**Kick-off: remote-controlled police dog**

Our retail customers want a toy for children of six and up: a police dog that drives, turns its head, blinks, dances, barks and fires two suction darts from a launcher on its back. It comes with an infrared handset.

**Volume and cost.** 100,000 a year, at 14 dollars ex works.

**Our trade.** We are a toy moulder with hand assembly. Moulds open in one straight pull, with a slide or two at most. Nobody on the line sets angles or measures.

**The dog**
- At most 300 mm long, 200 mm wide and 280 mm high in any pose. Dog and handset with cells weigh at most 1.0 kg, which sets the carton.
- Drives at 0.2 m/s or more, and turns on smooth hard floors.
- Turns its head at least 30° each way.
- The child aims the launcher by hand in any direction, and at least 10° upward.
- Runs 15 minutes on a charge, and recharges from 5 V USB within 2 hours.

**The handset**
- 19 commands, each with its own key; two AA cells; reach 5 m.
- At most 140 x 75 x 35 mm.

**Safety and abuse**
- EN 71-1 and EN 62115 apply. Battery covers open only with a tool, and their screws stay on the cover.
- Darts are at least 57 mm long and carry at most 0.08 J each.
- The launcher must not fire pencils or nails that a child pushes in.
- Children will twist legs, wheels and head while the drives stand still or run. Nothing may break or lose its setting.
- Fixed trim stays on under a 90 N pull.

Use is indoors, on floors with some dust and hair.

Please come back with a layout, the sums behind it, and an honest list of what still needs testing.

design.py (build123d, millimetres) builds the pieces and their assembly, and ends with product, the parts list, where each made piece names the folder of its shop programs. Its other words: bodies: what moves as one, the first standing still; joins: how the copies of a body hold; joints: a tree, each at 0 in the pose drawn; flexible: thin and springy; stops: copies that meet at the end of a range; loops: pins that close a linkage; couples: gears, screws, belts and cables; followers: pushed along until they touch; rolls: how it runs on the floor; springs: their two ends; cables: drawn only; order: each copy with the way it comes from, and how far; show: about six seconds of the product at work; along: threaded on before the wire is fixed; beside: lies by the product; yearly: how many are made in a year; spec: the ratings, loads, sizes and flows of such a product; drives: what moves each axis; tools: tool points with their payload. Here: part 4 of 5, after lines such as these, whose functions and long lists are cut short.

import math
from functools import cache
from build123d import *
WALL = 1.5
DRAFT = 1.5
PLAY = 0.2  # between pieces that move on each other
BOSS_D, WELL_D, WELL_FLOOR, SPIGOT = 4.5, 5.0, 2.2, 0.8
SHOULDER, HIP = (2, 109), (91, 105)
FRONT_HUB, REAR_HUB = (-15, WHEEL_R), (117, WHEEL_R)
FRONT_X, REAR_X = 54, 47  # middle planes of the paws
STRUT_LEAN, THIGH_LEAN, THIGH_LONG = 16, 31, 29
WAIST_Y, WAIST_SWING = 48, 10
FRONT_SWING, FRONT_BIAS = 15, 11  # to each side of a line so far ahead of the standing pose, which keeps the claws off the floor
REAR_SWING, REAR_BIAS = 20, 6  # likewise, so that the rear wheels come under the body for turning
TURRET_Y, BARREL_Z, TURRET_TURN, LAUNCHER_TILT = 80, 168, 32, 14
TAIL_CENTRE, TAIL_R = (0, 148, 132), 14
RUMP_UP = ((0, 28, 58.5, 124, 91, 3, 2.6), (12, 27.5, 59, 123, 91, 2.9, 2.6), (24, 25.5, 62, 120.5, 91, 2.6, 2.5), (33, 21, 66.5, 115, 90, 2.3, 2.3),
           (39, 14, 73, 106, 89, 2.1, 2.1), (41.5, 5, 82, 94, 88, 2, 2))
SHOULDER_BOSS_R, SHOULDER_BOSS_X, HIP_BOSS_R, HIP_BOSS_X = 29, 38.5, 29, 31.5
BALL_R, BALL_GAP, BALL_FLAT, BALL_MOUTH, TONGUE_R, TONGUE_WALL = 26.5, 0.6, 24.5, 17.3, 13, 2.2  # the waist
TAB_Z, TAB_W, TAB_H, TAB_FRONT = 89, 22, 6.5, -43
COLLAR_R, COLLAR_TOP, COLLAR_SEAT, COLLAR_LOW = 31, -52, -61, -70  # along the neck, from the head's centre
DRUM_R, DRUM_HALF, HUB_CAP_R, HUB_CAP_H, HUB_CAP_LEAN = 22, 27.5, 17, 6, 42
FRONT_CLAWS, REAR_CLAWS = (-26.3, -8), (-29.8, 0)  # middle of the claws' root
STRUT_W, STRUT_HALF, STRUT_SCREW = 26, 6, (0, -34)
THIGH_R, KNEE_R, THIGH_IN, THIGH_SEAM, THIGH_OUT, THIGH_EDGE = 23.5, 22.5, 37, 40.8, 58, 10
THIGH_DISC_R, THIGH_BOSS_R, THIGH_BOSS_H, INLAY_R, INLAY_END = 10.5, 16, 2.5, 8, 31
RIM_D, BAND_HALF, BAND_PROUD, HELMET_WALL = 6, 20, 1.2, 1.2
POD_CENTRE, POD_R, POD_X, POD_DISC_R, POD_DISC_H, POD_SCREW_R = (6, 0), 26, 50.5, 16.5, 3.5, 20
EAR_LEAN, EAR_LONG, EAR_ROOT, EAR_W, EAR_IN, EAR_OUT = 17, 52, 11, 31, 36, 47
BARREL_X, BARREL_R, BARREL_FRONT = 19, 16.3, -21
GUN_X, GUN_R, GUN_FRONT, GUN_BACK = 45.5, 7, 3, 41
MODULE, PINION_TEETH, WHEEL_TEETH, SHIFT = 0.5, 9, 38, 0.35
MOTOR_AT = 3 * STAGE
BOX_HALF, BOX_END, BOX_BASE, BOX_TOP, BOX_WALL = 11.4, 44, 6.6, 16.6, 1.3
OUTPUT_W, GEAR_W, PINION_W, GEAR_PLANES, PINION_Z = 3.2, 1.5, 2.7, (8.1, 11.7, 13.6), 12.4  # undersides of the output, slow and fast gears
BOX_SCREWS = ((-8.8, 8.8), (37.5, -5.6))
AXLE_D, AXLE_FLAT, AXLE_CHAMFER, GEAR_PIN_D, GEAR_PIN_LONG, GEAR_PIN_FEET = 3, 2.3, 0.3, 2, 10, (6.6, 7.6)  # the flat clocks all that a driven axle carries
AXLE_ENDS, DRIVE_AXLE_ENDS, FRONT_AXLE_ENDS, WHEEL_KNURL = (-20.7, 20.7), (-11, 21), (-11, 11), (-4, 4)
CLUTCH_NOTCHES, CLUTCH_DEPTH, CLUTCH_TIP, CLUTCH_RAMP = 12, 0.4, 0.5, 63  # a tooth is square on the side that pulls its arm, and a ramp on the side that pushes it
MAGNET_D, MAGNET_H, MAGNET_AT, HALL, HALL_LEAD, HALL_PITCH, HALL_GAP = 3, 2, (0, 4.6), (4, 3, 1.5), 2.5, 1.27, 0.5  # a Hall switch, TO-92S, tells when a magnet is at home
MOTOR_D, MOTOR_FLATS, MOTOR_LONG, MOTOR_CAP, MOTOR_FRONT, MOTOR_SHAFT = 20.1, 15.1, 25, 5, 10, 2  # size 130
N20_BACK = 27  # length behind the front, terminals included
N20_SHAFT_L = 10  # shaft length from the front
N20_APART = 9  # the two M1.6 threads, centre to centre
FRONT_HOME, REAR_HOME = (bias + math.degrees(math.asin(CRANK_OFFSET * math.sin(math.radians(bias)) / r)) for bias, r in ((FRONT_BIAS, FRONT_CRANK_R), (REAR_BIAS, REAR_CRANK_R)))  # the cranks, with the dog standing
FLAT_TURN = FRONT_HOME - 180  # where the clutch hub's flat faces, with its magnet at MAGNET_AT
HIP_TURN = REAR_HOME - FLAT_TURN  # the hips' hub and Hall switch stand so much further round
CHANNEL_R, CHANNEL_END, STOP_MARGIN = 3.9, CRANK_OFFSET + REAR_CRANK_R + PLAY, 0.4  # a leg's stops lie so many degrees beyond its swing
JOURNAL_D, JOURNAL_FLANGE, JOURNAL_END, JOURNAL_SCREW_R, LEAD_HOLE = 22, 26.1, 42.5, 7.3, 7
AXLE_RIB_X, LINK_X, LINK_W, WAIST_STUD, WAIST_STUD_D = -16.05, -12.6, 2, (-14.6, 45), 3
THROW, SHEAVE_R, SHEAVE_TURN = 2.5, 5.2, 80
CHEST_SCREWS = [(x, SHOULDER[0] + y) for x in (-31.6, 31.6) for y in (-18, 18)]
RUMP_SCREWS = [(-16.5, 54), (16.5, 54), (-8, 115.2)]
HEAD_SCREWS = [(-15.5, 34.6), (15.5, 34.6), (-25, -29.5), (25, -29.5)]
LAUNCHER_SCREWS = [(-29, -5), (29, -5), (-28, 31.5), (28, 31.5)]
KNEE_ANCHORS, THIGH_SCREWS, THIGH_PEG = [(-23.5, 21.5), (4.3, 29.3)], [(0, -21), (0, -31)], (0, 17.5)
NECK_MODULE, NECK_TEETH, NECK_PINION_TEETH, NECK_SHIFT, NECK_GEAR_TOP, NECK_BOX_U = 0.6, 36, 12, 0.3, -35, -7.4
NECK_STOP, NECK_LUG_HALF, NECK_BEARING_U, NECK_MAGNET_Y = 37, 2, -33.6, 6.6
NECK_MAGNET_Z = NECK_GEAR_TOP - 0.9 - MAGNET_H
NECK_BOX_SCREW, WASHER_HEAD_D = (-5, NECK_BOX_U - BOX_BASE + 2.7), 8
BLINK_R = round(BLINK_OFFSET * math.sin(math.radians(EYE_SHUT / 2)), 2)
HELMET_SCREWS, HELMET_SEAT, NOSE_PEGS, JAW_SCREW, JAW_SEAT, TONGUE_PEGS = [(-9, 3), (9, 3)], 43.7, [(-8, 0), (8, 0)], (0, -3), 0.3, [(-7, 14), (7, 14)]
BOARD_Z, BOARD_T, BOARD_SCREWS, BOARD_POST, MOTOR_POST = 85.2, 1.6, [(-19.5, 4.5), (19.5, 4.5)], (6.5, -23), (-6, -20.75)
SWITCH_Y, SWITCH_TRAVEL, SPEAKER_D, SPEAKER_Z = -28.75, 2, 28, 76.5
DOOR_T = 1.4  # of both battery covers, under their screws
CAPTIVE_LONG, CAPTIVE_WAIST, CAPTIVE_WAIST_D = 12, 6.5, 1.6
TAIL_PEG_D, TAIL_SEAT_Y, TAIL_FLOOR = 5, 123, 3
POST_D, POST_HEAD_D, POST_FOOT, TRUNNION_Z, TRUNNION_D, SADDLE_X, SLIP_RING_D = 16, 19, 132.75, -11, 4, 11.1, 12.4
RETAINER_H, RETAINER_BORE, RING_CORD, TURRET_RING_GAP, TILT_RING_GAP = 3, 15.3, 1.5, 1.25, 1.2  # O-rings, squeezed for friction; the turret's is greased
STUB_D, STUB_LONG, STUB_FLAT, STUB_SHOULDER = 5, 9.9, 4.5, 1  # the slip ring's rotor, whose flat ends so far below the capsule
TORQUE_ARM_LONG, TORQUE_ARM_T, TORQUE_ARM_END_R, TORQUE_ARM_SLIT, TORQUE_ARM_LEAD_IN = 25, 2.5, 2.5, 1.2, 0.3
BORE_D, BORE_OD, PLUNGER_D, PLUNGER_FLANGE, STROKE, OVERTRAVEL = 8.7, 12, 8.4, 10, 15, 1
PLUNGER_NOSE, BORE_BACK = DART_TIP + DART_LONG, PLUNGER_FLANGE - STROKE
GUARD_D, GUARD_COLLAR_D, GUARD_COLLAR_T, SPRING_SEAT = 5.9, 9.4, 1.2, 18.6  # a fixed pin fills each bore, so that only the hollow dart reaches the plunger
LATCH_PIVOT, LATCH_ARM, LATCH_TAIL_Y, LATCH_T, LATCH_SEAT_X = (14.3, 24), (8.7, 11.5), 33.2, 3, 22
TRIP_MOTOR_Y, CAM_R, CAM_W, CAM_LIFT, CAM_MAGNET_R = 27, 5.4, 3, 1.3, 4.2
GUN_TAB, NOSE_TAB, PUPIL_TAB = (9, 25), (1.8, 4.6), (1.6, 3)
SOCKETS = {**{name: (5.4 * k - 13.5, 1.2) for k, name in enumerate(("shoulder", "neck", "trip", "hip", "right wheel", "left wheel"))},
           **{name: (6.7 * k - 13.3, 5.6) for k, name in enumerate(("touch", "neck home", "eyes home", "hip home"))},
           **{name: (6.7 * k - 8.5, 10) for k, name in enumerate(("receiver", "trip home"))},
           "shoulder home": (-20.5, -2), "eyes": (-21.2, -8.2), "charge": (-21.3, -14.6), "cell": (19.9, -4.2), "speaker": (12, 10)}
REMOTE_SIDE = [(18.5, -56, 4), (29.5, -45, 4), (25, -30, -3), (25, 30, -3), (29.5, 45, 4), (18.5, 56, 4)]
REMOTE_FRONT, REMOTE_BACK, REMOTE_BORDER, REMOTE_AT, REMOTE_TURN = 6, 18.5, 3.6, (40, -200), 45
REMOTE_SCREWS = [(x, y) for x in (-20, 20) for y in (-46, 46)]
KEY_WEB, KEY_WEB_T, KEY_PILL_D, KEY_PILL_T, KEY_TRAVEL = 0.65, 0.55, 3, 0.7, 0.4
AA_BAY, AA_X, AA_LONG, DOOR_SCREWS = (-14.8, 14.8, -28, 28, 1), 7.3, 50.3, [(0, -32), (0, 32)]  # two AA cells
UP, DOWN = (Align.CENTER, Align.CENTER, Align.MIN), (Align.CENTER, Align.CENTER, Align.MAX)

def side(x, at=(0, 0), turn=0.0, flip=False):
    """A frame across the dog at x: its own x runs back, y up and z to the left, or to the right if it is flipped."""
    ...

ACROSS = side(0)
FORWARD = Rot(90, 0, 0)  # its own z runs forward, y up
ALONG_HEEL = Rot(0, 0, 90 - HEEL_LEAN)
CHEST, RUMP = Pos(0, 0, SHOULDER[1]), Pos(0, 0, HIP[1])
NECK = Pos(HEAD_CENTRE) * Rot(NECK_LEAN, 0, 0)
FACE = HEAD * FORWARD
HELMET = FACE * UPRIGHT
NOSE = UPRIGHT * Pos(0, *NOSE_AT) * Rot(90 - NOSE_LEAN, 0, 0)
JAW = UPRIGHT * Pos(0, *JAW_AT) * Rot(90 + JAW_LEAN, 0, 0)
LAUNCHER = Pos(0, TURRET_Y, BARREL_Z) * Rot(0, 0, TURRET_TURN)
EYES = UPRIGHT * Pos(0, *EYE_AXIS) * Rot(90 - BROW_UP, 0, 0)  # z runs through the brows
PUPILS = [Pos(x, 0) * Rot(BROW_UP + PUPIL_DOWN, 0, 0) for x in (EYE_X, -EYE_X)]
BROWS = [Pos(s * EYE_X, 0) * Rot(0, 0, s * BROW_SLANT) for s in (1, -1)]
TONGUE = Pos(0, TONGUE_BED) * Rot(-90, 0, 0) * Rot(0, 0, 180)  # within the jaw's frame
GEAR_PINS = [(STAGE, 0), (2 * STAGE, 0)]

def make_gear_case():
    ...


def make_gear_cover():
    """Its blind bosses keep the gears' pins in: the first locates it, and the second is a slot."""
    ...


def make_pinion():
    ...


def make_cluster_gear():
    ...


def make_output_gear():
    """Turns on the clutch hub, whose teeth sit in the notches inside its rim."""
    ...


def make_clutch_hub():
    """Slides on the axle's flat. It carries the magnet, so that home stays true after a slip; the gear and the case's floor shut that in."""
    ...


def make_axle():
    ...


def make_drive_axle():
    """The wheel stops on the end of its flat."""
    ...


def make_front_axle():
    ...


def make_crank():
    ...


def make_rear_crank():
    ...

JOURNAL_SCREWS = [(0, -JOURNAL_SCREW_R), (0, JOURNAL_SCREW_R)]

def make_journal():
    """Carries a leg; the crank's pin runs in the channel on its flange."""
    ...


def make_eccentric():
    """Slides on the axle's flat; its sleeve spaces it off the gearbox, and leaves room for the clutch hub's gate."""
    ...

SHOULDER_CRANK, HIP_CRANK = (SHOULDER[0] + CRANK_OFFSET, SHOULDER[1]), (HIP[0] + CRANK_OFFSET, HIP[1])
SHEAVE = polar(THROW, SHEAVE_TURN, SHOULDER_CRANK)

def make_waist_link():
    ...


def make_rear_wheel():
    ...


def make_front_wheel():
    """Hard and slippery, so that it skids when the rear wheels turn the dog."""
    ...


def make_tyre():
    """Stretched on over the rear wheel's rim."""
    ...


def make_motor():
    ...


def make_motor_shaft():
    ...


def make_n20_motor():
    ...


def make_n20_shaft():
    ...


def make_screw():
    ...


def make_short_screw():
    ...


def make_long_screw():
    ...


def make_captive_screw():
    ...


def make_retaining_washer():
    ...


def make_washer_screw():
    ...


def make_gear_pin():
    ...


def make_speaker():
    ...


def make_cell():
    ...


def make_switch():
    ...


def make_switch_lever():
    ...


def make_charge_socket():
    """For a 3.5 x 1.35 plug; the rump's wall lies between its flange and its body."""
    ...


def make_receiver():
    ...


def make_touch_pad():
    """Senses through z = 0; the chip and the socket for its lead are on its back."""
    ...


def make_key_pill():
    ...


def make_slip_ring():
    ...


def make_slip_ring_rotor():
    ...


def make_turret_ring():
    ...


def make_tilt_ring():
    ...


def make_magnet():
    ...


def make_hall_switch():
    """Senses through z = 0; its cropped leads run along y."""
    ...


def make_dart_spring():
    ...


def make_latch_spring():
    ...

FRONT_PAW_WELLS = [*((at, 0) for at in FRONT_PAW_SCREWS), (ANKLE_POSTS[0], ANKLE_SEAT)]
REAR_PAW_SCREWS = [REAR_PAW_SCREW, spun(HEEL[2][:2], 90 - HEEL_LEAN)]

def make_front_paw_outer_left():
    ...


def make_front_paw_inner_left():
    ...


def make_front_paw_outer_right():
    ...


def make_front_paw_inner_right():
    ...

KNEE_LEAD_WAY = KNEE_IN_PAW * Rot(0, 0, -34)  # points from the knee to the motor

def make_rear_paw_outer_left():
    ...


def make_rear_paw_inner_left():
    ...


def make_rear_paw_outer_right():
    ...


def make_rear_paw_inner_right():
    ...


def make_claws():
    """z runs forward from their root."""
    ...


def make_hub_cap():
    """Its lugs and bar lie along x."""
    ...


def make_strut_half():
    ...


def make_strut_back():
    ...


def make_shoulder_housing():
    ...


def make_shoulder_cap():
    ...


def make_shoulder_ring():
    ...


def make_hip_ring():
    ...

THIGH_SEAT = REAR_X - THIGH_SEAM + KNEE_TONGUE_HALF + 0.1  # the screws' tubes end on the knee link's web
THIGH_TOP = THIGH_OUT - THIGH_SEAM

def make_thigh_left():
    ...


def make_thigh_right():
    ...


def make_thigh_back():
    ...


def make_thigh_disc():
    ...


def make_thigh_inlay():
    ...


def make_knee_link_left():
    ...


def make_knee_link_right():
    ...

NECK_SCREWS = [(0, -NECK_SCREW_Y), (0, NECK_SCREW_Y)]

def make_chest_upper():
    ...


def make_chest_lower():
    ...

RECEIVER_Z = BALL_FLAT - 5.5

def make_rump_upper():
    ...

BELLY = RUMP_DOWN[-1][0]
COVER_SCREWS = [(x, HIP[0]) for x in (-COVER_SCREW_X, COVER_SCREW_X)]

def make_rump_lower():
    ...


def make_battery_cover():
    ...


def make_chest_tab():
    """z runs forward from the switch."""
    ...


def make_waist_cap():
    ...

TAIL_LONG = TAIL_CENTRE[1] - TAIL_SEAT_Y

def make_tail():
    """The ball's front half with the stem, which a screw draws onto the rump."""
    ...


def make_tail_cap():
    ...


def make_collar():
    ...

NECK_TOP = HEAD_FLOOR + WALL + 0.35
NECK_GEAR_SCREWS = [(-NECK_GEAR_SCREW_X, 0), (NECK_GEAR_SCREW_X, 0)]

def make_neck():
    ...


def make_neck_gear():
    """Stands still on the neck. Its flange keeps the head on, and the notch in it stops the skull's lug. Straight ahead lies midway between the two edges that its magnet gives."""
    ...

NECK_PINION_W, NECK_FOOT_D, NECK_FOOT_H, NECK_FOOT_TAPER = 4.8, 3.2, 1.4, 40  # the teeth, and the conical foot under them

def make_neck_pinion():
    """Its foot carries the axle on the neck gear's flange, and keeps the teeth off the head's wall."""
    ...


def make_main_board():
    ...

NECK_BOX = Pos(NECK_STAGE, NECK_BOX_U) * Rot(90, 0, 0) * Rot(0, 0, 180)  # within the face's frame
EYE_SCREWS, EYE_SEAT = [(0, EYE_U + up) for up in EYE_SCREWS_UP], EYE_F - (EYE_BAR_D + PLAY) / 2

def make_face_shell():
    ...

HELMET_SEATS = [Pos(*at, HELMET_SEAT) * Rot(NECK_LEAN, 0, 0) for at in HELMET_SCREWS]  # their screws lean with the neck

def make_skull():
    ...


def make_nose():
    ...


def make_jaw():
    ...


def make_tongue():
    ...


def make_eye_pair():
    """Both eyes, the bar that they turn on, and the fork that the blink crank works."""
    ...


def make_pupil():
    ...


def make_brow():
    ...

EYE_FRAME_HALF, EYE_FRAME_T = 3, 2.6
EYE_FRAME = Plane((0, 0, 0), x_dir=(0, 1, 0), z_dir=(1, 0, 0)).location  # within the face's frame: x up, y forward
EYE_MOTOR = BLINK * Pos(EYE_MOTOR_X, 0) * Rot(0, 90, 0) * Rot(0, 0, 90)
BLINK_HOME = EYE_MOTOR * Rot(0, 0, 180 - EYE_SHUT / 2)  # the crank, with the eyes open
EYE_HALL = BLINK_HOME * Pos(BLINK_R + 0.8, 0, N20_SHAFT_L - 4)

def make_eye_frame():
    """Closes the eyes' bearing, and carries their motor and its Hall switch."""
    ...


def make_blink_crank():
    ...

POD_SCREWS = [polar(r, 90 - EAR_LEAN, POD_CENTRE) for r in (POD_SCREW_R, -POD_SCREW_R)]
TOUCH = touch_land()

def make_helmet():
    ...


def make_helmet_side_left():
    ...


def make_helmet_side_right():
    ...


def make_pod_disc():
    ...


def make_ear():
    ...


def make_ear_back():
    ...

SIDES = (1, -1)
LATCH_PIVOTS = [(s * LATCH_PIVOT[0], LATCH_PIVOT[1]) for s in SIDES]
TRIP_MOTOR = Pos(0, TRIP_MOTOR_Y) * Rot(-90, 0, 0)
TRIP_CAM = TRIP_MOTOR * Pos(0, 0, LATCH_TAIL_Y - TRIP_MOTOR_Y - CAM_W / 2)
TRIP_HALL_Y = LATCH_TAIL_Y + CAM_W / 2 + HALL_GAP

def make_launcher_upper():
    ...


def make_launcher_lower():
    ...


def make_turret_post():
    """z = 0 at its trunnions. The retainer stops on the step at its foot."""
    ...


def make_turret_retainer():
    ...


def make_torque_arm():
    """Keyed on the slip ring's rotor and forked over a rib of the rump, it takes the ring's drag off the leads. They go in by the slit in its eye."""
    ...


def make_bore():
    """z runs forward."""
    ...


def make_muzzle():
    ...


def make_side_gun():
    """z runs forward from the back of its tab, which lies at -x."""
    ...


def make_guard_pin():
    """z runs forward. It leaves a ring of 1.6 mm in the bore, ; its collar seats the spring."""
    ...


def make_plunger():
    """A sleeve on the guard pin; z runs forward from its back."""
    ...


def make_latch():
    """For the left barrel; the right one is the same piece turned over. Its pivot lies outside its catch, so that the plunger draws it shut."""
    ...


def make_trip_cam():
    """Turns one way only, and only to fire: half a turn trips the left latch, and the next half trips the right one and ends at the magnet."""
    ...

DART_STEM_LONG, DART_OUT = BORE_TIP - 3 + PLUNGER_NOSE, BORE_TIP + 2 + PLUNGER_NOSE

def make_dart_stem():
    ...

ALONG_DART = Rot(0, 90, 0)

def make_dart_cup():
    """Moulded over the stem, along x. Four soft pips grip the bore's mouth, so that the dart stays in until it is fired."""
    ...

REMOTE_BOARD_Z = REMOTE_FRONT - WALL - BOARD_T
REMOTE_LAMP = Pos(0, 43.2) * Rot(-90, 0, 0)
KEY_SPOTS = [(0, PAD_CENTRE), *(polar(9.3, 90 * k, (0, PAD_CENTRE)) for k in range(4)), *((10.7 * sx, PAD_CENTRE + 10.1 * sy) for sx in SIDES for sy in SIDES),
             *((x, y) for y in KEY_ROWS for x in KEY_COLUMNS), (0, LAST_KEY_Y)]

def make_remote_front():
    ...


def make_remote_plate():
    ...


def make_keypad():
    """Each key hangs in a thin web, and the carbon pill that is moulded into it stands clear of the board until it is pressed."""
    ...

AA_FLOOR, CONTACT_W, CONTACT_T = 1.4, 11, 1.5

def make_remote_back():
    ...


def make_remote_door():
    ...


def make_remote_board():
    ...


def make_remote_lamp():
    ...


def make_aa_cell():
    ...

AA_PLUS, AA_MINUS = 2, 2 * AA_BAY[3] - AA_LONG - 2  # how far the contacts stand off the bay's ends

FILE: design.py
def contact(places):
    """A plate on z = 0 with folded edges, and a stud or a conical spring at each place."""
    wide, high = places[-1][0] - places[0][0] + CONTACT_W, REMOTE_BACK - DOOR_T - AA_FLOOR - 0.1
    with BuildPart() as plate:
        Box(wide, high, 0.3, align=UP)
        with GridLocations(wide - 0.3, 0, 2, 1):
            Box(0.3, high, CONTACT_T, align=UP)
        for x, reach in places:
            with Locations((x, 0, 0.3)):
                Cone(3.4, 2, reach - 0.3, align=UP)
    return plate.part


def make_plus_contact():
    return contact([(0, AA_PLUS)])


def make_minus_contact():
    return contact([(0, AA_MINUS)])


def make_bridge_contact():
    return contact([(-AA_X, AA_PLUS), (AA_X, AA_MINUS)])


# ---------------------------------------------------------------- Where the copies stand; of each pair the left one comes first
OVER = Rot(180, 0, 0)


def outward(x, at, turn=0.0):
    return [side(s * x, at, turn, s < 0) for s in SIDES]


def inward(x, at, turn=0.0):
    return [side(s * x, at, turn, s > 0) for s in SIDES]


def axle_ends(at, turn):
    return [side(0, at, turn), side(0, at, turn) * OVER]


def from_below(frame, spots, depth=WELL_FLOOR):
    return [frame * Pos(*at, -depth) * OVER for at in spots]


FRONT_PAWS, REAR_PAWS = [side(s * FRONT_X, FRONT_HUB) for s in SIDES], [side(s * REAR_X, REAR_HUB) for s in SIDES]
PAWS = FRONT_PAWS + REAR_PAWS
SHOULDER_OUTSIDES, SHOULDER_INSIDES = outward(FRONT_X, SHOULDER, -STRUT_LEAN), inward(FRONT_X, SHOULDER, -STRUT_LEAN)
THIGHS = outward(THIGH_SEAM, HIP, THIGH_LEAN)
JOURNALS = axle_ends(SHOULDER, FRONT_BIAS) + axle_ends(HIP, REAR_BIAS)
GEARBOXES = [side(0, SHOULDER_CRANK, 180), side(0, HIP_CRANK, 180), REAR_PAWS[0] * ALONG_HEEL, REAR_PAWS[1] * ALONG_HEEL * OVER, FACE * NECK_BOX]
MOTORS = [box * Pos(MOTOR_AT, 0, MOTOR_FRONT) for box in GEARBOXES]
NECK_PINION_Z = NECK_BOX_U - NECK_GEAR_TOP + 0.3
CLUTCHES = [box * Rot(0, 0, turn) for box, turn in zip(GEARBOXES, (0, HIP_TURN, 0, 0, 0))]
HIP_GEAR_TURN = min((HIP_TURN - 360 * k / CLUTCH_NOTCHES for k in range(CLUTCH_NOTCHES)), key=lambda turn: abs(math.remainder(turn, 360 / WHEEL_TEETH)))  # in mesh, with the hub in a notch
OUTPUT_GEARS = [box * Rot(0, 0, turn) for box, turn in zip(GEARBOXES, (0, HIP_GEAR_TURN, 0, 0, 0))]
OUTPUTS = [clutch * Rot(0, 0, FLAT_TURN) for clutch in CLUTCHES]
AXLES = [*OUTPUTS[:2], OUTPUTS[4] * Pos(0, 0, NECK_PINION_Z + NECK_PINION_W - AXLE_ENDS[1])]
BLINK_CRANK = FACE * BLINK_HOME
HOMED = (1, 2)  # the gearboxes of shoulders and hips; the switches of neck, eyes and trip cam follow theirs
HALLS = [*(CLUTCHES[k - 1] * Pos(*MAGNET_AT, BOX_BASE) for k in HOMED), FACE * Pos(0, NECK_GEAR_TOP + HALL_GAP, -NECK_MAGNET_Y) * FORWARD * Rot(0, 0, 180), FACE * EYE_HALL,
         LAUNCHER * Pos(0, TRIP_HALL_Y, -CAM_MAGNET_R) * FORWARD * Rot(0, 0, -90)]
MAGNETS = [*(CLUTCHES[k - 1] * Pos(*MAGNET_AT, GEAR_PLANES[0]) for k in HOMED), NECK * Pos(0, NECK_MAGNET_Y, NECK_MAGNET_Z), BLINK_CRANK * Pos(BLINK_R, 0, N20_SHAFT_L - 3),
           LAUNCHER * TRIP_CAM * Pos(0, CAM_MAGNET_R, CAM_W - MAGNET_H)]
EARS = [HELMET * place for place in outward(EAR_IN, POD_CENTRE, -EAR_LEAN)]
BARRELS = [LAUNCHER * Pos(s * BARREL_X, 0) * FORWARD for s in SIDES]
DARTS = [place * Pos(0, 0, -PLUNGER_NOSE) for place in BARRELS]
DART_SPRINGS = [place * Pos(0, 0, -SPRING_SEAT) for place in BARRELS]
LATCHES = [LAUNCHER * Pos(*at) * Rot(0, 180 * (at[0] < 0), 0) for at in LATCH_PIVOTS]
LATCH_SPRINGS = [LAUNCHER * Pos(s * LATCH_SEAT_X, LATCH_TAIL_Y) * Rot(0, -90 * s, 0) for s in SIDES]
BELLY_COVER = Pos(0, 0, HIP[1] - BELLY)
WAIST_TOP = Pos(0, WAIST_Y, HIP[1] + BALL_FLAT + TONGUE_WALL + 2 * PLAY)
TURRET_FOOT = Pos(0, TURRET_Y, POST_FOOT)
HANDSET = Pos(REMOTE_AT) * Rot(0, 0, REMOTE_TURN) * Rot(90 - DRAFT, 0, 0) * Pos(0, REMOTE_SIDE[-1][1] + REMOTE_SIDE[-1][2])
KEYPAD = HANDSET * Pos(0, 0, REMOTE_FRONT - WALL)
AA_ENDS = [HANDSET * Pos(0, s * AA_BAY[3], (DOOR_T - REMOTE_BACK - AA_FLOOR) / 2) * Rot(90 * s, 0, 0) for s in SIDES]

if __name__ == "__main__":
    screw, short_screw, long_screw, captive_screw = make_screw(), make_short_screw(), make_long_screw(), make_captive_screw()
    gear_case, gear_cover, gear_pin, axle = make_gear_case(), make_gear_cover(), make_gear_pin(), make_axle()
    motor, motor_shaft, gear_motor, gear_motor_shaft = make_motor(), make_motor_shaft(), make_n20_motor(), make_n20_shaft()
    pinion, cluster_gear, output_gear, crank, journal = make_pinion(), make_cluster_gear(), make_output_gear(), make_crank(), make_journal()
    drive_axle, front_axle, magnet, hall_switch, tilt_ring = make_drive_axle(), make_front_axle(), make_magnet(), make_hall_switch(), make_tilt_ring()
    front_wheel, rear_wheel, tyre, claws, hub_cap, strut_half = make_front_wheel(), make_rear_wheel(), make_tyre(), make_claws(), make_hub_cap(), make_strut_half()
    clutch_hub, rear_crank, strut_back, guard_pin = make_clutch_hub(), make_rear_crank(), make_strut_back(), make_guard_pin()
    key_pill, retaining_washer = make_key_pill(), make_retaining_washer()
    shoulder_ring, shoulder_housing, shoulder_cap = make_shoulder_ring(), make_shoulder_housing(), make_shoulder_cap()
    hip_ring, thigh_back, thigh_disc, thigh_inlay = make_hip_ring(), make_thigh_back(), make_thigh_disc(), make_thigh_inlay()
    pupil, brow, pod_disc, ear, ear_back = make_pupil(), make_brow(), make_pod_disc(), make_ear(), make_ear_back()
    bore, muzzle, side_gun, plunger, latch = make_bore(), make_muzzle(), make_side_gun(), make_plunger(), make_latch()
    dart_spring, latch_spring, dart_stem, dart_cup, aa_cell = make_dart_spring(), make_latch_spring(), make_dart_stem(), make_dart_cup(), make_aa_cell()
    assembly = Compound(children=[
        CHEST * make_chest_lower(),  # Chest lower-1
        CHEST * make_chest_upper(),  # Chest upper-1
        *[place * screw for place in from_below(CHEST, CHEST_SCREWS)],  # Chest screw
        Pos(0, 0, SPEAKER_Z) * make_speaker(),  # Speaker-1
        Pos(0, 0, BOARD_Z) * make_main_board(),  # Main board-1
        *[Pos(*at, BOARD_Z + BOARD_T) * screw for at in BOARD_SCREWS],  # Board screw
        Pos(-SWITCH_TRAVEL / 2, SWITCH_Y, BOARD_Z + BOARD_T) * make_switch(),  # Switch-1
        Pos(0, SWITCH_Y - 1.25, TAB_Z) * make_switch_lever(),  # Switch lever-1
        Pos(0, SWITCH_Y - 3, TAB_Z) * FORWARD * make_chest_tab(),  # Chest tab-1
        NECK * make_collar(),  # Collar-1
        NECK * make_neck(),  # Neck-1
        *[place * long_screw for place in from_below(NECK, NECK_SCREWS, WALL - COLLAR_SEAT)],  # Neck screw
        NECK * make_neck_gear(),  # Neck gear-1
        *[NECK * Pos(*at, NECK_TOP + WALL) * screw for at in NECK_GEAR_SCREWS],  # Neck gear screw
        *[box * gear_case for box in GEARBOXES],  # Gear case
        *[box * gear_cover for box in GEARBOXES],  # Gear cover
        *[box * Pos(*at, BOX_TOP) * short_screw for box in GEARBOXES for at in BOX_SCREWS],  # Gearbox screw
        *[box * Pos(*at, foot) * gear_pin for box in GEARBOXES for at, foot in zip(GEAR_PINS, GEAR_PIN_FEET)],  # Gear pin
        *[place * motor for place in MOTORS],  # Motor
        *[place * motor_shaft for place in MOTORS],  # Motor shaft
        *[box * Pos(MOTOR_AT, 0, PINION_Z) * pinion for box in GEARBOXES],  # Pinion
        *[box * Pos(*at, z) * cluster_gear for box in GEARBOXES for at, z in zip(GEAR_PINS, GEAR_PLANES[1:])],  # Cluster gear
        *[place * Pos(0, 0, GEAR_PLANES[0]) * output_gear for place in OUTPUT_GEARS],  # Output gear
        *[place * Pos(0, 0, GEAR_PLANES[0]) * clutch_hub for place in CLUTCHES],  # Clutch hub
        *[place * axle for place in AXLES],  # Axle
        *[place * drive_axle for place in OUTPUTS[2:4]],  # Drive axle
        *[place * front_axle for place in FRONT_PAWS],  # Front axle
        *[place * magnet for place in MAGNETS],  # Magnet
        *[place * hall_switch for place in HALLS],  # Hall switch
        *[place * crank for place in axle_ends(SHOULDER_CRANK, FRONT_HOME)],  # Crank
        *[place * rear_crank for place in axle_ends(HIP_CRANK, REAR_HOME)],  # Rear crank
        side(LINK_X, SHOULDER_CRANK, SHEAVE_TURN) * make_eccentric(),  # Eccentric-1
        side(LINK_X, SHEAVE) * make_waist_link(),  # Waist link-1
        *[place * journal for place in JOURNALS],  # Journal
        *[place * Pos(*at, JOURNAL_END + WALL) * screw for place in JOURNALS for at in JOURNAL_SCREWS],  # Journal screw
        *[place * shoulder_ring for place in outward(SHOULDER_BOSS_X + 0.15, SHOULDER)],  # Shoulder ring
        *[place * shoulder_housing for place in SHOULDER_INSIDES],  # Shoulder housing
        *[place * shoulder_cap for place in SHOULDER_OUTSIDES],  # Shoulder cap
        *[place * strut_half for place in SHOULDER_OUTSIDES],  # Strut half
        *[place * strut_back for place in SHOULDER_INSIDES],  # Strut back
        *[place * Pos(*STRUT_SCREW, WELL_FLOOR) * short_screw for place in SHOULDER_INSIDES],  # Strut screw
        FRONT_PAWS[0] * make_front_paw_outer_left(),  # Front paw outer left-1
        FRONT_PAWS[0] * make_front_paw_inner_left(),  # Front paw inner left-1
        FRONT_PAWS[1] * make_front_paw_outer_right(),  # Front paw outer right-1
        FRONT_PAWS[1] * make_front_paw_inner_right(),  # Front paw inner right-1
        *[side(s * (FRONT_X - seat - WELL_FLOOR), FRONT_HUB) * Pos(*at) * Rot(180 * (s > 0), 0, 0) * screw for s in SIDES for at, seat in FRONT_PAW_WELLS],  # Front paw screw
        *[place * front_wheel for place in FRONT_PAWS],  # Front wheel
        *[place * rear_wheel for place in OUTPUTS[2:4]],  # Rear wheel
        *[place * tyre for place in REAR_PAWS],  # Tyre
        *[paw * Pos(*root) * Rot(0, -90, 0) * claws for paw, root in zip(PAWS, (FRONT_CLAWS, FRONT_CLAWS, REAR_CLAWS, REAR_CLAWS))],  # Claws
        *[paw * place * hub_cap for paw in PAWS for place in (ACROSS.inverse() * end for end in outward(DRUM_HALF, (0, 0), HUB_CAP_LEAN))],  # Hub cap
        RUMP * make_rump_lower(),  # Rump lower-1
        RUMP * make_rump_upper(),  # Rump upper-1
        *[place * screw for place in from_below(RUMP, RUMP_SCREWS)],  # Rump screw
        BELLY_COVER * Pos(0, HIP[0] + 1) * make_cell(),  # Cell-1
        BELLY_COVER * Pos(0, HIP[0]) * OVER * make_battery_cover(),  # Battery cover-1
        *[place * captive_screw for place in from_below(BELLY_COVER, COVER_SCREWS, DOOR_T)],  # Cover screw
        RUMP * Pos(0, RUMP_UP[0][3]) * Rot(-90, 0, 0) * make_charge_socket(),  # Charge socket-1
        RUMP * Pos(0, WAIST_Y, RECEIVER_Z - 1) * make_receiver(),  # Receiver-1
        WAIST_TOP * make_waist_cap(),  # Waist cap-1
        Pos(TAIL_CENTRE) * FORWARD * make_tail(),  # Tail-1
        Pos(TAIL_CENTRE) * FORWARD * Pos(0, 0, TAIL_LONG - TAIL_FLOOR) * OVER * long_screw,  # Tail screw-1
        Pos(TAIL_CENTRE) * FORWARD * OVER * make_tail_cap(),  # Tail cap-1
        *[place * hip_ring for place in outward(HIP_BOSS_X + 0.15, HIP)],  # Hip ring
        *[place * thigh_back for place in inward(THIGH_SEAM, HIP, THIGH_LEAN)],  # Thigh back
        side(THIGH_SEAM, HIP, THIGH_LEAN) * make_thigh_left(),  # Thigh left-1
        side(-THIGH_SEAM, HIP, THIGH_LEAN) * make_thigh_right(),  # Thigh right-1
        *[place * Pos(*at, THIGH_SEAT + WELL_FLOOR) * screw for place in THIGHS for at in THIGH_SCREWS],  # Thigh screw
        *[place * Pos(0, 0, THIGH_TOP + THIGH_BOSS_H - 0.5) * thigh_disc for place in THIGHS],  # Thigh disc
        *[place * Pos(0, 0, THIGH_TOP - 0.5) * thigh_inlay for place in THIGHS],  # Thigh inlay
        REAR_PAWS[0] * make_knee_link_left(),  # Knee link left-1
        REAR_PAWS[1] * make_knee_link_right(),  # Knee link right-1
        REAR_PAWS[0] * make_rear_paw_outer_left(),  # Rear paw outer left-1
        REAR_PAWS[0] * make_rear_paw_inner_left(),  # Rear paw inner left-1
        REAR_PAWS[1] * make_rear_paw_outer_right(),  # Rear paw outer right-1
        REAR_PAWS[1] * make_rear_paw_inner_right(),  # Rear paw inner right-1
        *[side(s * (REAR_X - WELL_FLOOR), REAR_HUB) * Pos(*at) * Rot(180 * (s > 0), 0, 0) * screw for s in SIDES for at in REAR_PAW_SCREWS],  # Rear paw screw
        FACE * make_skull(),  # Skull-1
        FACE * make_face_shell(),  # Face shell-1
        *[place * screw for place in from_below(FACE, HEAD_SCREWS)],  # Head screw
        GEARBOXES[4] * Pos(0, 0, NECK_PINION_Z) * make_neck_pinion(),  # Neck pinion-1
        FACE * Pos(*NECK_BOX_SCREW, BOX_HALF) * make_washer_screw(),  # Neck drive screw-1
        FACE * NOSE * make_nose(),  # Nose-1
        FACE * JAW * make_jaw(),  # Jaw-1
        FACE * JAW * Pos(*JAW_SCREW, JAW_SEAT) * OVER * long_screw,  # Jaw screw-1
        FACE * JAW * TONGUE * make_tongue(),  # Tongue-1
        FACE * EYES * make_eye_pair(),  # Eye pair-1
        *[FACE * EYES * place * pupil for place in PUPILS],  # Pupil
        *[FACE * EYES * place * brow for place in BROWS],  # Brow
        FACE * EYE_FRAME * make_eye_frame(),  # Eye frame-1
        *[place * screw for place in from_below(FACE, EYE_SCREWS, EYE_FRAME_T - EYE_SEAT)],  # Eye screw
        *[place * gear_motor for place in (FACE * EYE_MOTOR, LAUNCHER * TRIP_MOTOR)],  # Gear motor
        *[place * gear_motor_shaft for place in (BLINK_CRANK, LAUNCHER * TRIP_MOTOR)],  # Gear motor shaft
        BLINK_CRANK * make_blink_crank(),  # Blink crank-1
        HELMET * TOUCH * make_touch_pad(),  # Touch pad-1
        HELMET * make_helmet(),  # Helmet-1
        *[HELMET * seat * Pos(0, 0, HELMET_WALL) * screw for seat in HELMET_SEATS],  # Helmet screw
        HELMET * ACROSS * make_helmet_side_left(),  # Helmet side left-1
        HELMET * ACROSS * make_helmet_side_right(),  # Helmet side right-1
        *[HELMET * side(s * (EAR_OUT + HELMET_WALL), at, 0, s < 0) * short_screw for s in SIDES for at in POD_SCREWS],  # Pod screw
        *[HELMET * place * pod_disc for place in outward(POD_X, POD_CENTRE)],  # Pod disc
        *[place * ear for place in EARS],  # Ear
        *[place * ear_back for place in EARS],  # Ear back
        LAUNCHER * Pos(0, 0, TRUNNION_Z) * make_turret_post(),  # Turret post-1
        TURRET_FOOT * make_turret_retainer(),  # Turret retainer-1

        TURRET_FOOT * Pos(0, 0, RETAINER_H + TURRET_RING_GAP / 2) * make_turret_ring(),  # Turret ring-1
        *[LAUNCHER * Pos(s * (SADDLE_X - TILT_RING_GAP / 2), 0, TRUNNION_Z) * ACROSS * tilt_ring for s in SIDES],  # Tilt ring
        TURRET_FOOT * make_slip_ring(),  # Slip ring-1
        TURRET_FOOT * make_slip_ring_rotor(),  # Slip ring rotor-1
        TURRET_FOOT * Pos(0, 0, -STUB_SHOULDER - TORQUE_ARM_T) * make_torque_arm(),  # Torque arm-1
        LAUNCHER * make_launcher_lower(),  # Launcher lower-1
        LAUNCHER * make_launcher_upper(),  # Launcher upper-1
        *[place * screw for place in from_below(LAUNCHER, LAUNCHER_SCREWS)],  # Launcher screw
        *[place * bore for place in BARRELS],  # Bore
        *[place * muzzle for place in BARRELS],  # Muzzle
        *[LAUNCHER * Pos(s * GUN_X, GUN_TAB[1]) * FORWARD * Rot(0, 0, 180 * (s < 0)) * side_gun for s in SIDES],  # Side gun
        *[place * Pos(0, 0, -PLUNGER_FLANGE - WALL) * plunger for place in BARRELS],  # Plunger
        *[place * guard_pin for place in BARRELS],  # Guard pin
        *[place * dart_spring for place in DART_SPRINGS],  # Dart spring
        *[place * latch for place in LATCHES],  # Latch
        *[place * latch_spring for place in LATCH_SPRINGS],  # Latch spring
        LAUNCHER * TRIP_CAM * make_trip_cam(),  # Trip cam-1
        *[place * dart_stem for place in DARTS],  # Dart stem
        *[place * Pos(0, 0, DART_STEM_LONG) * ALONG_DART.inverse() * dart_cup for place in DARTS],  # Dart cup
        HANDSET * make_remote_front(),  # Remote front-1
        HANDSET * make_remote_back(),  # Remote back-1
        *[place * screw for place in from_below(HANDSET, REMOTE_SCREWS, 3 + WELL_FLOOR)],  # Remote screw
        HANDSET * Pos(0, 0, REMOTE_FRONT) * make_remote_plate(),  # Remote plate-1
        KEYPAD * make_keypad(),  # Keypad-1
        *[KEYPAD * Pos(*at, KEY_TRAVEL) * key_pill for at in KEY_SPOTS],  # Key pill
        HANDSET * Pos(0, 0, REMOTE_BOARD_Z) * make_remote_board(),  # Remote board-1
        HANDSET * REMOTE_LAMP * make_remote_lamp(),  # Remote lamp-1
        HANDSET * Pos(0, 0, -REMOTE_BACK) * make_remote_door(),  # Remote door-1
        *[place * captive_screw for place in from_below(HANDSET, DOOR_SCREWS, REMOTE_BACK)],  # Door screw
        *[place * retaining_washer for place in from_below(BELLY_COVER, COVER_SCREWS, 0) + from_below(HANDSET, DOOR_SCREWS, REMOTE_BACK - DOOR_T)],  # Retaining washer
        AA_ENDS[0] * Pos(AA_X, 0) * make_plus_contact(),  # Plus contact-1
        AA_ENDS[0] * Pos(-AA_X, 0) * make_minus_contact(),  # Minus contact-1
        AA_ENDS[1] * make_bridge_contact(),  # Bridge contact-1
        *[end * Pos(-s * AA_X, 0, AA_MINUS) * aa_cell for end, s in zip(AA_ENDS, SIDES)],  # AA cell
    ])


# ---------------------------------------------------------------- The product
WHITE, BLUE, BLACK, RED, NATURAL = "#f1f1f4 plastic", "#76bdf3 plastic", "#17171a plastic", "#c8141c plastic", "#ebe6d6 plastic"
X, Y, Z = (1, 0, 0), (0, 1, 0), (0, 0, 1)
HANDS = ("left", "right")
DRIVES = ("shoulder crank", "hip crank", "left rear wheel", "right rear wheel", "neck shaft")  # the outputs of the five gearboxes
AXLE_COPIES = ("Axle-1", "Axle-2", "Drive axle-1", "Drive axle-2", "Axle-3")
WIRE_D, SIGNAL_D = 0.8, 0.6
PLUG_PITCH, EYE_PLUG_PITCH, CHARGE_PLUG_PITCH, CELL_PLUG_PITCH = 1.25, 1.5, 2, 2.5  # Molex PicoBlade; JST ZH, PH and XH
ALONG_BOARD = (0, PLUG_PITCH, 0)
AIM = 40  # turns the launcher clear of the helmet
GEARED = {"rated": 0.033, "peak": 0.06, "speed": 510}  # a 130 motor at 3.7 V through 75 to 1; its bridge holds it to 0.42 A


def made(names, finish, material="ABS"):
    return {name: {"folder": name.lower().replace(" ", "_"), "material": material, "finish": finish} for name in names.split(", ")}


def bought(name, what, material, finish, grams):
    return {name: {"bought": what, "material": material, "finish": finish, "grams": grams}}


def special_screw(name, what, grams, start, end):
    thread = {"male": True, "d": 2.3, "pitch": -0.8, "from": [0, 0, -start], "to": [0, 0, -end]}
    return {name: {"bought": what, "material": "steel", "finish": "zinc steel", "grams": grams, "threads": [thread]}}


def copies(name, *numbers):
    return [f"{name}-{n}" for n in numbers]


def each(names, number=1):
    return [f"{name}-{number}" for name in names.split(", ")]


def share(name, count, k):
    """The k-th lot of count copies."""
    return copies(name, *range(count * (k - 1) + 1, count * k + 1))


def spot(frame, *point):
    return [round(c, 3) for c in (frame * Pos(*point)).position] if point else [round(c, 3) for c in frame.position]


def way(frame, direction=Z, length=1.0):
    return [round(c * length, 5) for c in (frame * Pos(direction)).position - frame.position]


def hinge(name, on, frame, axis=Z, **more):
    return {"name": name, "type": "hinge", "on": on, "moves": name, "at": spot(frame), "axis": way(frame, axis), **more}


def leg_range(swing, bias):
    return [s * (swing + STOP_MARGIN / 2) - bias for s in (-1, 1)]


def slide(name, on, frame, **more):
    return {**hinge(name, on, frame), "type": "slide", **more}


def joined(how, *pairs):
    return [[a, b, how] for first, b in pairs for a in ([first] if isinstance(first, str) else first)]


def put(names, frame=None, sign=1, travel=40):
    """A step of the assembly, along the z of that frame."""
    step = {"put": [names] if isinstance(names, str) else names}
    return step if frame is None else {**step, "from": way(frame, Z, sign), "travel": travel}


def group(name, *steps):
    return {"group": name, "steps": list(steps)}


def stations(*runs):
    """Each run is a body, a frame and points in that frame."""
    return [(body, Vector(spot(frame, *p))) for body, frame, *points in runs for p in points]


def headings(route):
    points = [p for _, p in route]
    return [sum((v / v.length ** 2 for v in (p - before, after - p) if v.length), Vector()).normalized() for before, p, after in zip(points[:1] + points, points, points[1:] + points[-1:])]


def wire(colour, route, d=WIRE_D):
    return {"d": d, "finish": f"{colour} plastic", "through": [[body, [round(c, 2) for c in p], [round(c, 3) for c in heading]] for (body, p), heading in zip(route, headings(route))]}


def lead(colours, *runs, tails=None, d=WIRE_D, pins=(PLUG_PITCH, 0, 0)):
    """Wires that leave the pins of a plug, run side by side, and part for their terminals by the tails."""
    route, colours, across, spread = stations(*runs), colours.split(), Vector(pins), [Vector(pins)]
    for heading in headings(route)[1:]:
        across = (across - heading * across.dot(heading)).normalized()
        spread.append(across * (d + 0.1))
    middle = (len(colours) - 1) / 2
    return [wire(colour, [(body, p + step * (k - middle)) for (body, p), step in zip(route, spread)] + (stations(tails[k]) if tails else []), d) for k, colour in enumerate(colours)]


def motor_tails(body, k, s, beside):
    """To the near terminal (s) of the k-th motor, and past its rear bearing to the far one."""
    end, pole = -MOTOR_LONG - 2.2, 6.6 * s
    return [(body, MOTORS[k - 1], (beside, pole, end)), (body, MOTORS[k - 1], (2.6 * beside, 4.5 * s, end - 0.5), (2.6 * beside, -2 * s, end - 0.5), (beside, -pole, end))]


def gear_motor_tails(body, frame):
    return [(body, frame, (x, 0, 0.3 - N20_BACK)) for x in (-4, 4)]


def home_lead(k, *runs, **more):
    """To the three leads of the k-th Hall switch."""
    reach, body = HALL[1] / 2 + HALL_LEAD, runs[-1][0]
    return lead("red black green", *runs, tails=[(body, HALLS[k - 1], (n * HALL_PITCH, reach - 0.3, -HALL[2] / 2)) for n in (-1, 0, 1)], d=SIGNAL_D, **more)


def homing(name, k):
    """The magnet or the Hall switch of the k-th gearbox, if it has one."""
    return [f"{name}-{HOMED.index(k) + 1}"] if k in HOMED else []


def gearbox_housing(k):
    return [*each("Gear case, Gear cover, Motor", k), *share("Gearbox screw", 2, k), *share("Gear pin", 2, k), *homing("Hall switch", k)]


def gearbox_output(k):
    return [AXLE_COPIES[k - 1], *each("Output gear, Clutch hub", k), *homing("Magnet", k)]


def gearbox_steps(k):
    """The axle is pushed through afterwards."""
    box, (slow, fast), clutch = GEARBOXES[k - 1], share("Cluster gear", 2, k), f"{DRIVES[k - 1]} clutch"
    return [group(clutch, put(f"Output gear-{k}"), put(f"Clutch hub-{k}", box, -1), *(put(magnet, box, -1) for magnet in homing("Magnet", k))),
            put(f"Gear case-{k}"), put(each("Motor, Motor shaft", k), box, -1), put(f"Pinion-{k}", box), put(share("Gear pin", 2, k), box), put(f"@{clutch}", box), put(slow, box), put(fast, box),
            put(f"Gear cover-{k}", box), put(share("Gearbox screw", 2, k), box), *(put(switch, box, -1) for switch in homing("Hall switch", k))]


def crank_steps(k, crank):
    """The cranks and journals at both ends of the chest's or the rump's gearbox."""
    return [put(copy, ACROSS, s) for pair in (copies(crank, 1, 2), share("Journal", 2, k)) for copy, s in zip(pair, SIDES)]


def front_leg(k):
    hand = HANDS[k - 1]
    return [*each("Journal, Shoulder ring, Shoulder housing, Shoulder cap, Strut half, Strut back, Strut screw, Claws", k), *each(f"Front paw outer {hand}, Front paw inner {hand}"),
            *share("Journal screw", 2, k), *share("Front paw screw", 3, k), *share("Hub cap", 2, k)]


def rear_leg(k):
    hand = HANDS[k - 1]
    return [*each("Hip ring, Thigh back, Thigh disc, Thigh inlay", k), *each("Journal, Claws", k + 2), *each(f"Thigh {hand}, Knee link {hand}, Rear paw outer {hand}, Rear paw inner {hand}"),
            *share("Journal screw", 2, k + 2), *share("Thigh screw", 2, k), *share("Rear paw screw", 2, k), *share("Hub cap", 2, k + 2), *gearbox_housing(k + 2)]


def hub_caps(k):
    return [put(cap, ACROSS, s) for cap, s in zip(share("Hub cap", 2, k), SIDES)]


def front_leg_steps(k):
    hand, s = HANDS[k - 1], SIDES[k - 1]
    return [group(f"{hand} front wheel", put(f"Front wheel-{k}"), put(f"Front axle-{k}", ACROSS)),
            group(f"{hand} strut", put(f"Strut half-{k}"), put(f"Strut back-{k}", ACROSS, -s), put(f"Strut screw-{k}", ACROSS, -s)),
            group(f"{hand} front paw", put(f"Front paw outer {hand}-1"), put(f"@{hand} front wheel", ACROSS, -s, 55), put(f"Claws-{k}", ACROSS, -s), put(f"@{hand} strut", ACROSS, -s),
                  put(f"Front paw inner {hand}-1", ACROSS, -s), put(share("Front paw screw", 3, k), ACROSS, -s), *hub_caps(k)),
            put(f"Shoulder ring-{k}", ACROSS, s), put(f"Shoulder housing-{k}", ACROSS, s), put(share("Journal screw", 2, k), ACROSS, s), put(f"@{hand} front paw", ACROSS, s, 60), put(f"Shoulder cap-{k}", ACROSS, s)]


def rear_leg_steps(k):
    hand, s = HANDS[k - 1], SIDES[k - 1]
    return [group(f"{hand} rear wheel", put(f"Drive axle-{k}"), put(f"Rear wheel-{k}", ACROSS, s), put(f"Tyre-{k}", ACROSS, s)),
            group(f"{hand} wheel drive", *gearbox_steps(k + 2), put(f"@{hand} rear wheel", ACROSS, -s, 45)),
            group(f"{hand} rear paw", put(f"Rear paw inner {hand}-1"), put(f"Knee link {hand}-1", ACROSS, s), put(f"@{hand} wheel drive", ACROSS, s, 55), put(f"Claws-{k + 2}", ACROSS, s),
                  put(f"Rear paw outer {hand}-1", ACROSS, s), put(share("Rear paw screw", 2, k), ACROSS, -s), *hub_caps(k + 2)),
            put(f"Hip ring-{k}", ACROSS, s), put(f"Thigh back-{k}", ACROSS, s), put(share("Journal screw", 2, k + 2), ACROSS, s), put(f"@{hand} rear paw", ACROSS, s, 60),
            put(f"Thigh {hand}-1", ACROSS, s), put(share("Thigh screw", 2, k), ACROSS, s), put(each("Thigh disc, Thigh inlay", k), ACROSS, s)]


def from_socket(name, *points):
    x, y = SOCKETS[name]
    return "chest", Pos(), (x, y, BOARD_Z + BOARD_T + 1), (x, y, BOARD_Z + BOARD_T + 5), *points


def through_waist(name, x, z, *points):
    return from_socket(name, (x, 11, z - 1), (x, 24, z)), ("rump", Pos(), (x, 42, z + 2), *points)


def wheel_lead(k):
    hand, s = HANDS[k - 1], SIDES[k - 1]
    x, paw = 3 * s - 1, REAR_PAWS[k - 1]
    return lead("blue white", *through_waist(f"{hand} wheel", x, 97, (x, 60, 92), (x, 74, 90), (10 * s, 85, 89.5), (19.5 * s, 88, 95), (21 * s, 90, 101.5)),
                (f"{hand} rear leg", Pos(), (26 * s, HIP[0] - 0.5, HIP[1]), (42 * s, *HIP), (47 * s, 94.5, 103.5), (44.6 * s, 103.5, 98.5), (42.3 * s, 111, 88), (42.5 * s, 115, 77)),
                (f"{hand} rear leg", paw * KNEE_LEAD_WAY, (19, 0, -4 * s), (28, 0, -3.6 * s)), (f"{hand} rear leg", GEARBOXES[k + 1], (42.8, 9.7 * s, -8), (42.4, 9 * s, -14.5)),
                tails=motor_tails(f"{hand} rear leg", k + 2, s, 1))


def to_turret(name, x):
    """Over the hip motor to the slip ring."""
    return through_waist(name, x, 101.5, (x, 54, 112), (x, 66, 119), (x, 76, 121.5), (x / 2, TURRET_Y, POST_FOOT - 5))


def through_neck(name, x, *points, y=0):
    return from_socket(name, (x, y - 11, 96), (x, y - 7, 110), (x, y - 11, 124)), ("chest", NECK, (x, y, -60), (x, y, -48)), ("head", FACE, (x, -36, -y), *points)


product = {
    "name": "Remote-controlled police dog toy",
    "yearly": 100000,
    "pieces": {
        **made("Chest lower, Chest upper, Rump lower, Rump upper, Skull, Face shell, Jaw, Eye pair, Shoulder housing, Shoulder cap, Thigh back, Thigh left, Thigh right, Muzzle, Side gun", WHITE),
        **made(", ".join(f"{end} paw {half} {hand}" for end in ("Front", "Rear") for half in ("outer", "inner") for hand in HANDS), WHITE),
        **made("Remote front, Remote back, Remote door", WHITE),
        **made("Hub cap, Thigh inlay, Chest tab, Battery cover, Helmet side left, Helmet side right", BLUE),
        **made("Helmet, Ear, Ear back, Pod disc, Nose, Pupil, Brow, Neck, Collar, Claws, Strut half, Strut back, Shoulder ring, Hip ring, Thigh disc, Knee link left, Knee link right, Tail, Tail cap", BLACK),
        **made("Turret post, Launcher upper, Launcher lower, Bore, Guard pin, Dart stem, Remote plate", BLACK),
        **made("Tongue", RED),
        **made("Eye frame, Turret retainer, Torque arm", NATURAL),
        **made("Gear case, Gear cover, Blink crank, Trip cam", NATURAL, "PA6"),
        **made("Front wheel, Rear wheel", BLACK, "acetal (POM)"),
        **made("Pinion, Cluster gear, Output gear, Clutch hub, Neck gear, Neck pinion, Crank, Rear crank, Journal, Eccentric, Waist link, Plunger, Latch", NATURAL, "acetal (POM)"),
        **made("Waist cap", "#221418 plastic", "PC"),  # dark, but passes infrared
        **made("Tyre", "black rubber", "TPE"),
        **made("Dart cup", RED, "TPE"),
        **made("Keypad", "white rubber", "silicone"),
        **made("Axle", "steel", "bolt steel 23MnB4"),  # hardened: a child's hands on the legs bend it between the cranks
        **made("Drive axle, Front axle", "steel", "cold-heading steel C10C"),
        **made("Dart spring, Latch spring", "steel", "spring steel"),
        **made("Main board, Remote board", "green plastic", "FR4"),
        **{f"{name} screw": {"bought": "TAPPING 2.3x8"} for name in ("Chest", "Rump", "Head", "Launcher", "Journal", "Thigh", "Front paw", "Rear paw", "Eye", "Helmet", "Remote", "Board", "Neck gear")},
        **{f"{name} screw": {"bought": "TAPPING 2.3x6"} for name in ("Gearbox", "Pod", "Strut")},
        **{f"{name} screw": {"bought": "TAPPING 2.3x16"} for name in ("Neck", "Jaw", "Tail")},
        **special_screw("Cover screw", "captive thread-forming screw 2.3 x 12 with waisted shank", 0.35, CAPTIVE_WAIST, CAPTIVE_LONG),
        **special_screw("Door screw", "captive thread-forming screw 2.3 x 12 with waisted shank", 0.35, CAPTIVE_WAIST, CAPTIVE_LONG),
        **special_screw("Neck drive screw", "thread-forming screw 2.3 x 8 with washer head", 0.5, 0, 8),
        "Retaining washer": {"bought": "push-on nylon retaining washer 1.9 x 4 x 0.4", "material": "PA6", "finish": NATURAL, "grams": 0.005, "flexible": True},
        "Gear pin": {"bought": "ISO2338 2x10"},
        "Turret ring": {"bought": "ORING 16x1.5"},
        "Tilt ring": {"bought": "ORING 4x1.5"},
        "Magnet": {"bought": "MAGNET 3x2"},
        "AA cell": {"bought": "CELL AA"},
        **bought("Motor", "small brushed DC motor 130 with suppressor and knurled shaft, 3.7 V, 8000 rpm, 0.9 A stalled", "steel", "zinc steel", 16.6),
        **bought("Motor shaft", "small brushed DC motor 130 with suppressor and knurled shaft, 3.7 V, 8000 rpm, 0.9 A stalled", "steel", "steel", 0.3),
        "Gear motor": {"bought": "micro metal gear motor N20, 3 V, 100 rpm", "material": "steel", "finish": "zinc steel", "grams": 8.5,
                       "threads": [{"male": False, "d": 1.6, "pitch": 0.35, "from": [s * N20_APART / 2, 0, 0], "to": [s * N20_APART / 2, 0, -1.5]} for s in (-1, 1)]},
        **bought("Gear motor shaft", "micro metal gear motor N20, 3 V, 100 rpm", "steel", "steel", 1.5),
        **bought("Slip ring", "capsule slip ring 12.4 mm with 5 mm D shaft, 6 ways, 1 A", "plastic", BLACK, 3.5),
        **bought("Slip ring rotor", "capsule slip ring 12.4 mm with 5 mm D shaft, 6 ways, 1 A", "plastic", BLACK, 0.5),
        **bought("Switch", "right-angle slide switch 8.6 x 4.4, 0.3 A", "steel", "zinc steel", 0.4),
        **bought("Switch lever", "right-angle slide switch 8.6 x 4.4, 0.3 A", "plastic", BLACK, 0.05),
        **bought("Cell", "high-rate lithium polymer cell 702035, 3.7 V 400 mAh 15 C, with protection, thermistor and 3-way JST XH plug", "lithium cell", "aluminium", 9),
        **bought("Speaker", "speaker 28 x 5, 8 ohm 0.5 W", "steel", BLACK, 5.5),
        **bought("Charge socket", "DC socket 3.5 x 1.35, 5 V 0.5 A", "plastic", BLACK, 0.9),
        **bought("Receiver", "infrared receiver 38 kHz, 5 mm", "plastic", BLACK, 0.3),
        **bought("Hall switch", "unipolar Hall switch TO-92S, 3 V 2 mA, push-pull output", "plastic", BLACK, 0.1),
        **bought("Touch pad", "capacitive touch module TTP223 15 x 11, 2 to 5.5 V, push-pull output", "FR4", "green plastic", 0.5),
        **bought("Key pill", "conductive carbon pill 3 x 0.7 for silicone keypads, 100 ohm", "conductive silicone", "black rubber", 0.006),
        **bought("Remote lamp", "infrared LED 3 mm, 940 nm, 1.3 V 50 mA", "plastic", "clear", 0.1),
        **bought("Plus contact", "AA battery contact, plus", "steel", "nickel", 0.4),
        **bought("Minus contact", "AA battery contact with conical spring, minus", "steel", "nickel", 0.5),
        **bought("Bridge contact", "AA battery contact with conical spring, double", "steel", "nickel", 0.9),
    },
    "bodies": {
        "chest": ["Chest lower-1", "Chest upper-1"],
        "switch": each("Switch lever, Chest tab"),
        "shoulder crank": [*gearbox_output(1), "Eccentric-1", *copies("Crank", 1, 2)],
        "waist link": ["Waist link-1"],
        "rump": [*each("Rump lower, Rump upper, Cell, Battery cover, Charge socket, Receiver, Waist cap, Tail, Tail screw, Tail cap, Slip ring rotor, Torque arm"), *share("Rump screw", 3, 1), *copies("Cover screw", 1, 2), *copies("Retaining washer", 1, 2), *gearbox_housing(2)],
        "hip crank": [*gearbox_output(2), *copies("Rear crank", 1, 2)],
        **{f"{hand} front leg": front_leg(k) for k, hand in enumerate(HANDS, 1)},
        **{f"{hand} rear leg": rear_leg(k) for k, hand in enumerate(HANDS, 1)},
        **{f"{hand} front wheel": each("Front wheel, Front axle", k) for k, hand in enumerate(HANDS, 1)},
        **{f"{hand} rear wheel": [*each("Rear wheel, Tyre", k), *gearbox_output(k + 2)] for k, hand in enumerate(HANDS, 1)},
        "head": [*each("Skull, Face shell, Nose, Jaw, Jaw screw, Tongue, Eye frame, Gear motor, Touch pad, Helmet, Helmet side left, Helmet side right, Neck drive screw"), *copies("Hall switch", 3, 4), *share("Head screw", 4, 1), *share("Pod screw", 4, 1),
                 *(copy for k in (1, 2) for copy in each("Eye screw, Helmet screw, Pod disc, Ear, Ear back", k)), *gearbox_housing(5)],
        "neck shaft": [*gearbox_output(5), "Neck pinion-1"],
        "eyes": ["Eye pair-1", *copies("Pupil", 1, 2), *copies("Brow", 1, 2)],
        "blink crank": [*each("Gear motor shaft, Blink crank"), "Magnet-4"],
        **{f"{name} slow gear": [f"Cluster gear-{2 * k - 1}"] for k, name in enumerate(DRIVES, 1)},
        **{f"{name} fast gear": [f"Cluster gear-{2 * k}"] for k, name in enumerate(DRIVES, 1)},
        **{f"{name} rotor": each("Motor shaft, Pinion", k) for k, name in enumerate(DRIVES, 1)},
        "turret": [*each("Turret post, Turret retainer, Turret ring, Slip ring"), *copies("Tilt ring", 1, 2)],
        "launcher": [*each("Launcher lower, Launcher upper"), "Gear motor-2", "Hall switch-5", *share("Launcher screw", 4, 1), *(copy for k in (1, 2) for copy in each("Bore, Guard pin, Muzzle, Side gun, Dart spring, Latch spring", k))],
        "trip cam": ["Gear motor shaft-2", "Trip cam-1", "Magnet-5"],
        **{f"{hand} {name.lower()}": [f"{name}-{k}"] for k, hand in enumerate(HANDS, 1) for name in ("Latch", "Plunger")},
        **{f"{hand} dart": each("Dart stem, Dart cup", k) for k, hand in enumerate(HANDS, 1)},
    },
    "joins": [
        *joined("press", *(pair for k in range(1, len(DRIVES) + 1) for pair in (([f"Motor-{k}", *share("Gear pin", 2, k)], f"Gear case-{k}"), (f"Pinion-{k}", f"Motor shaft-{k}")))),
        *joined("press", (copies("Crank", 1, 2), "Axle-1"), (copies("Rear crank", 1, 2), "Axle-2"), ("Neck pinion-1", "Axle-3")),
        *joined("press", *(pair for k in (1, 2) for pair in ((f"Front wheel-{k}", f"Front axle-{k}"), (f"Rear wheel-{k}", f"Drive axle-{k}"), (f"Tyre-{k}", f"Rear wheel-{k}")))),
        # Solvent cement, between mouldings of ABS and the cap of PC
        *joined("glue", *((f"Hub cap-{4 * e + 2 * h + i}", f"{end} paw {half} {hand}-1") for e, end in enumerate(("Front", "Rear")) for h, hand in enumerate(HANDS) for i, half in enumerate(("outer", "inner")[::SIDES[h]], 1))),
        *joined("glue", *(pair for k, hand in enumerate(HANDS, 1) for pair in (
            (f"Shoulder cap-{k}", f"Shoulder housing-{k}"), (f"Thigh disc-{k}", f"Thigh {hand}-1"), (each("Pupil, Brow", k), "Eye pair-1"), (f"Ear back-{k}", f"Ear-{k}"),
            (f"Pod disc-{k}", f"Helmet side {hand}-1"), (f"Muzzle-{k}", f"Bore-{k}")))),
        *joined("glue", ("Nose-1", "Face shell-1"), ("Tongue-1", "Jaw-1"), ("Waist cap-1", "Rump upper-1"), ("Tail cap-1", "Tail-1"), ("Turret retainer-1", "Turret post-1"), ("Remote plate-1", "Remote front-1")),
        # Adhesive, for bought parts and nylon
        *joined("glue", ("Speaker-1", "Chest lower-1"), ("Chest tab-1", "Switch lever-1"), ("Receiver-1", "Rump upper-1"), ("Slip ring-1", "Turret post-1"), ("Torque arm-1", "Slip ring rotor-1"), (["Gear motor-1", "Hall switch-4"], "Eye frame-1"),
                (["Gear motor shaft-1", "Magnet-4"], "Blink crank-1"), (["Gear motor shaft-2", "Magnet-5"], "Trip cam-1"), ("Hall switch-3", "Skull-1"), ("Hall switch-5", "Launcher lower-1"),
                *((homing("Hall switch", k), f"Gear case-{k}") for k in HOMED)),
        # Self-adhesive film; the inlays peel off to reach the thighs' screws
        *joined("glue", ("Touch pad-1", "Helmet-1"), *((f"Thigh inlay-{k}", f"Thigh {hand}-1") for k, hand in enumerate(HANDS, 1))),
        *joined("overmould", *((f"Dart cup-{k}", f"Dart stem-{k}") for k in (1, 2)), *(("Keypad-1", pill) for pill in share("Key pill", len(KEY_SPOTS), 1))),
        *joined("solder", ("Switch-1", "Main board-1")),
    ],
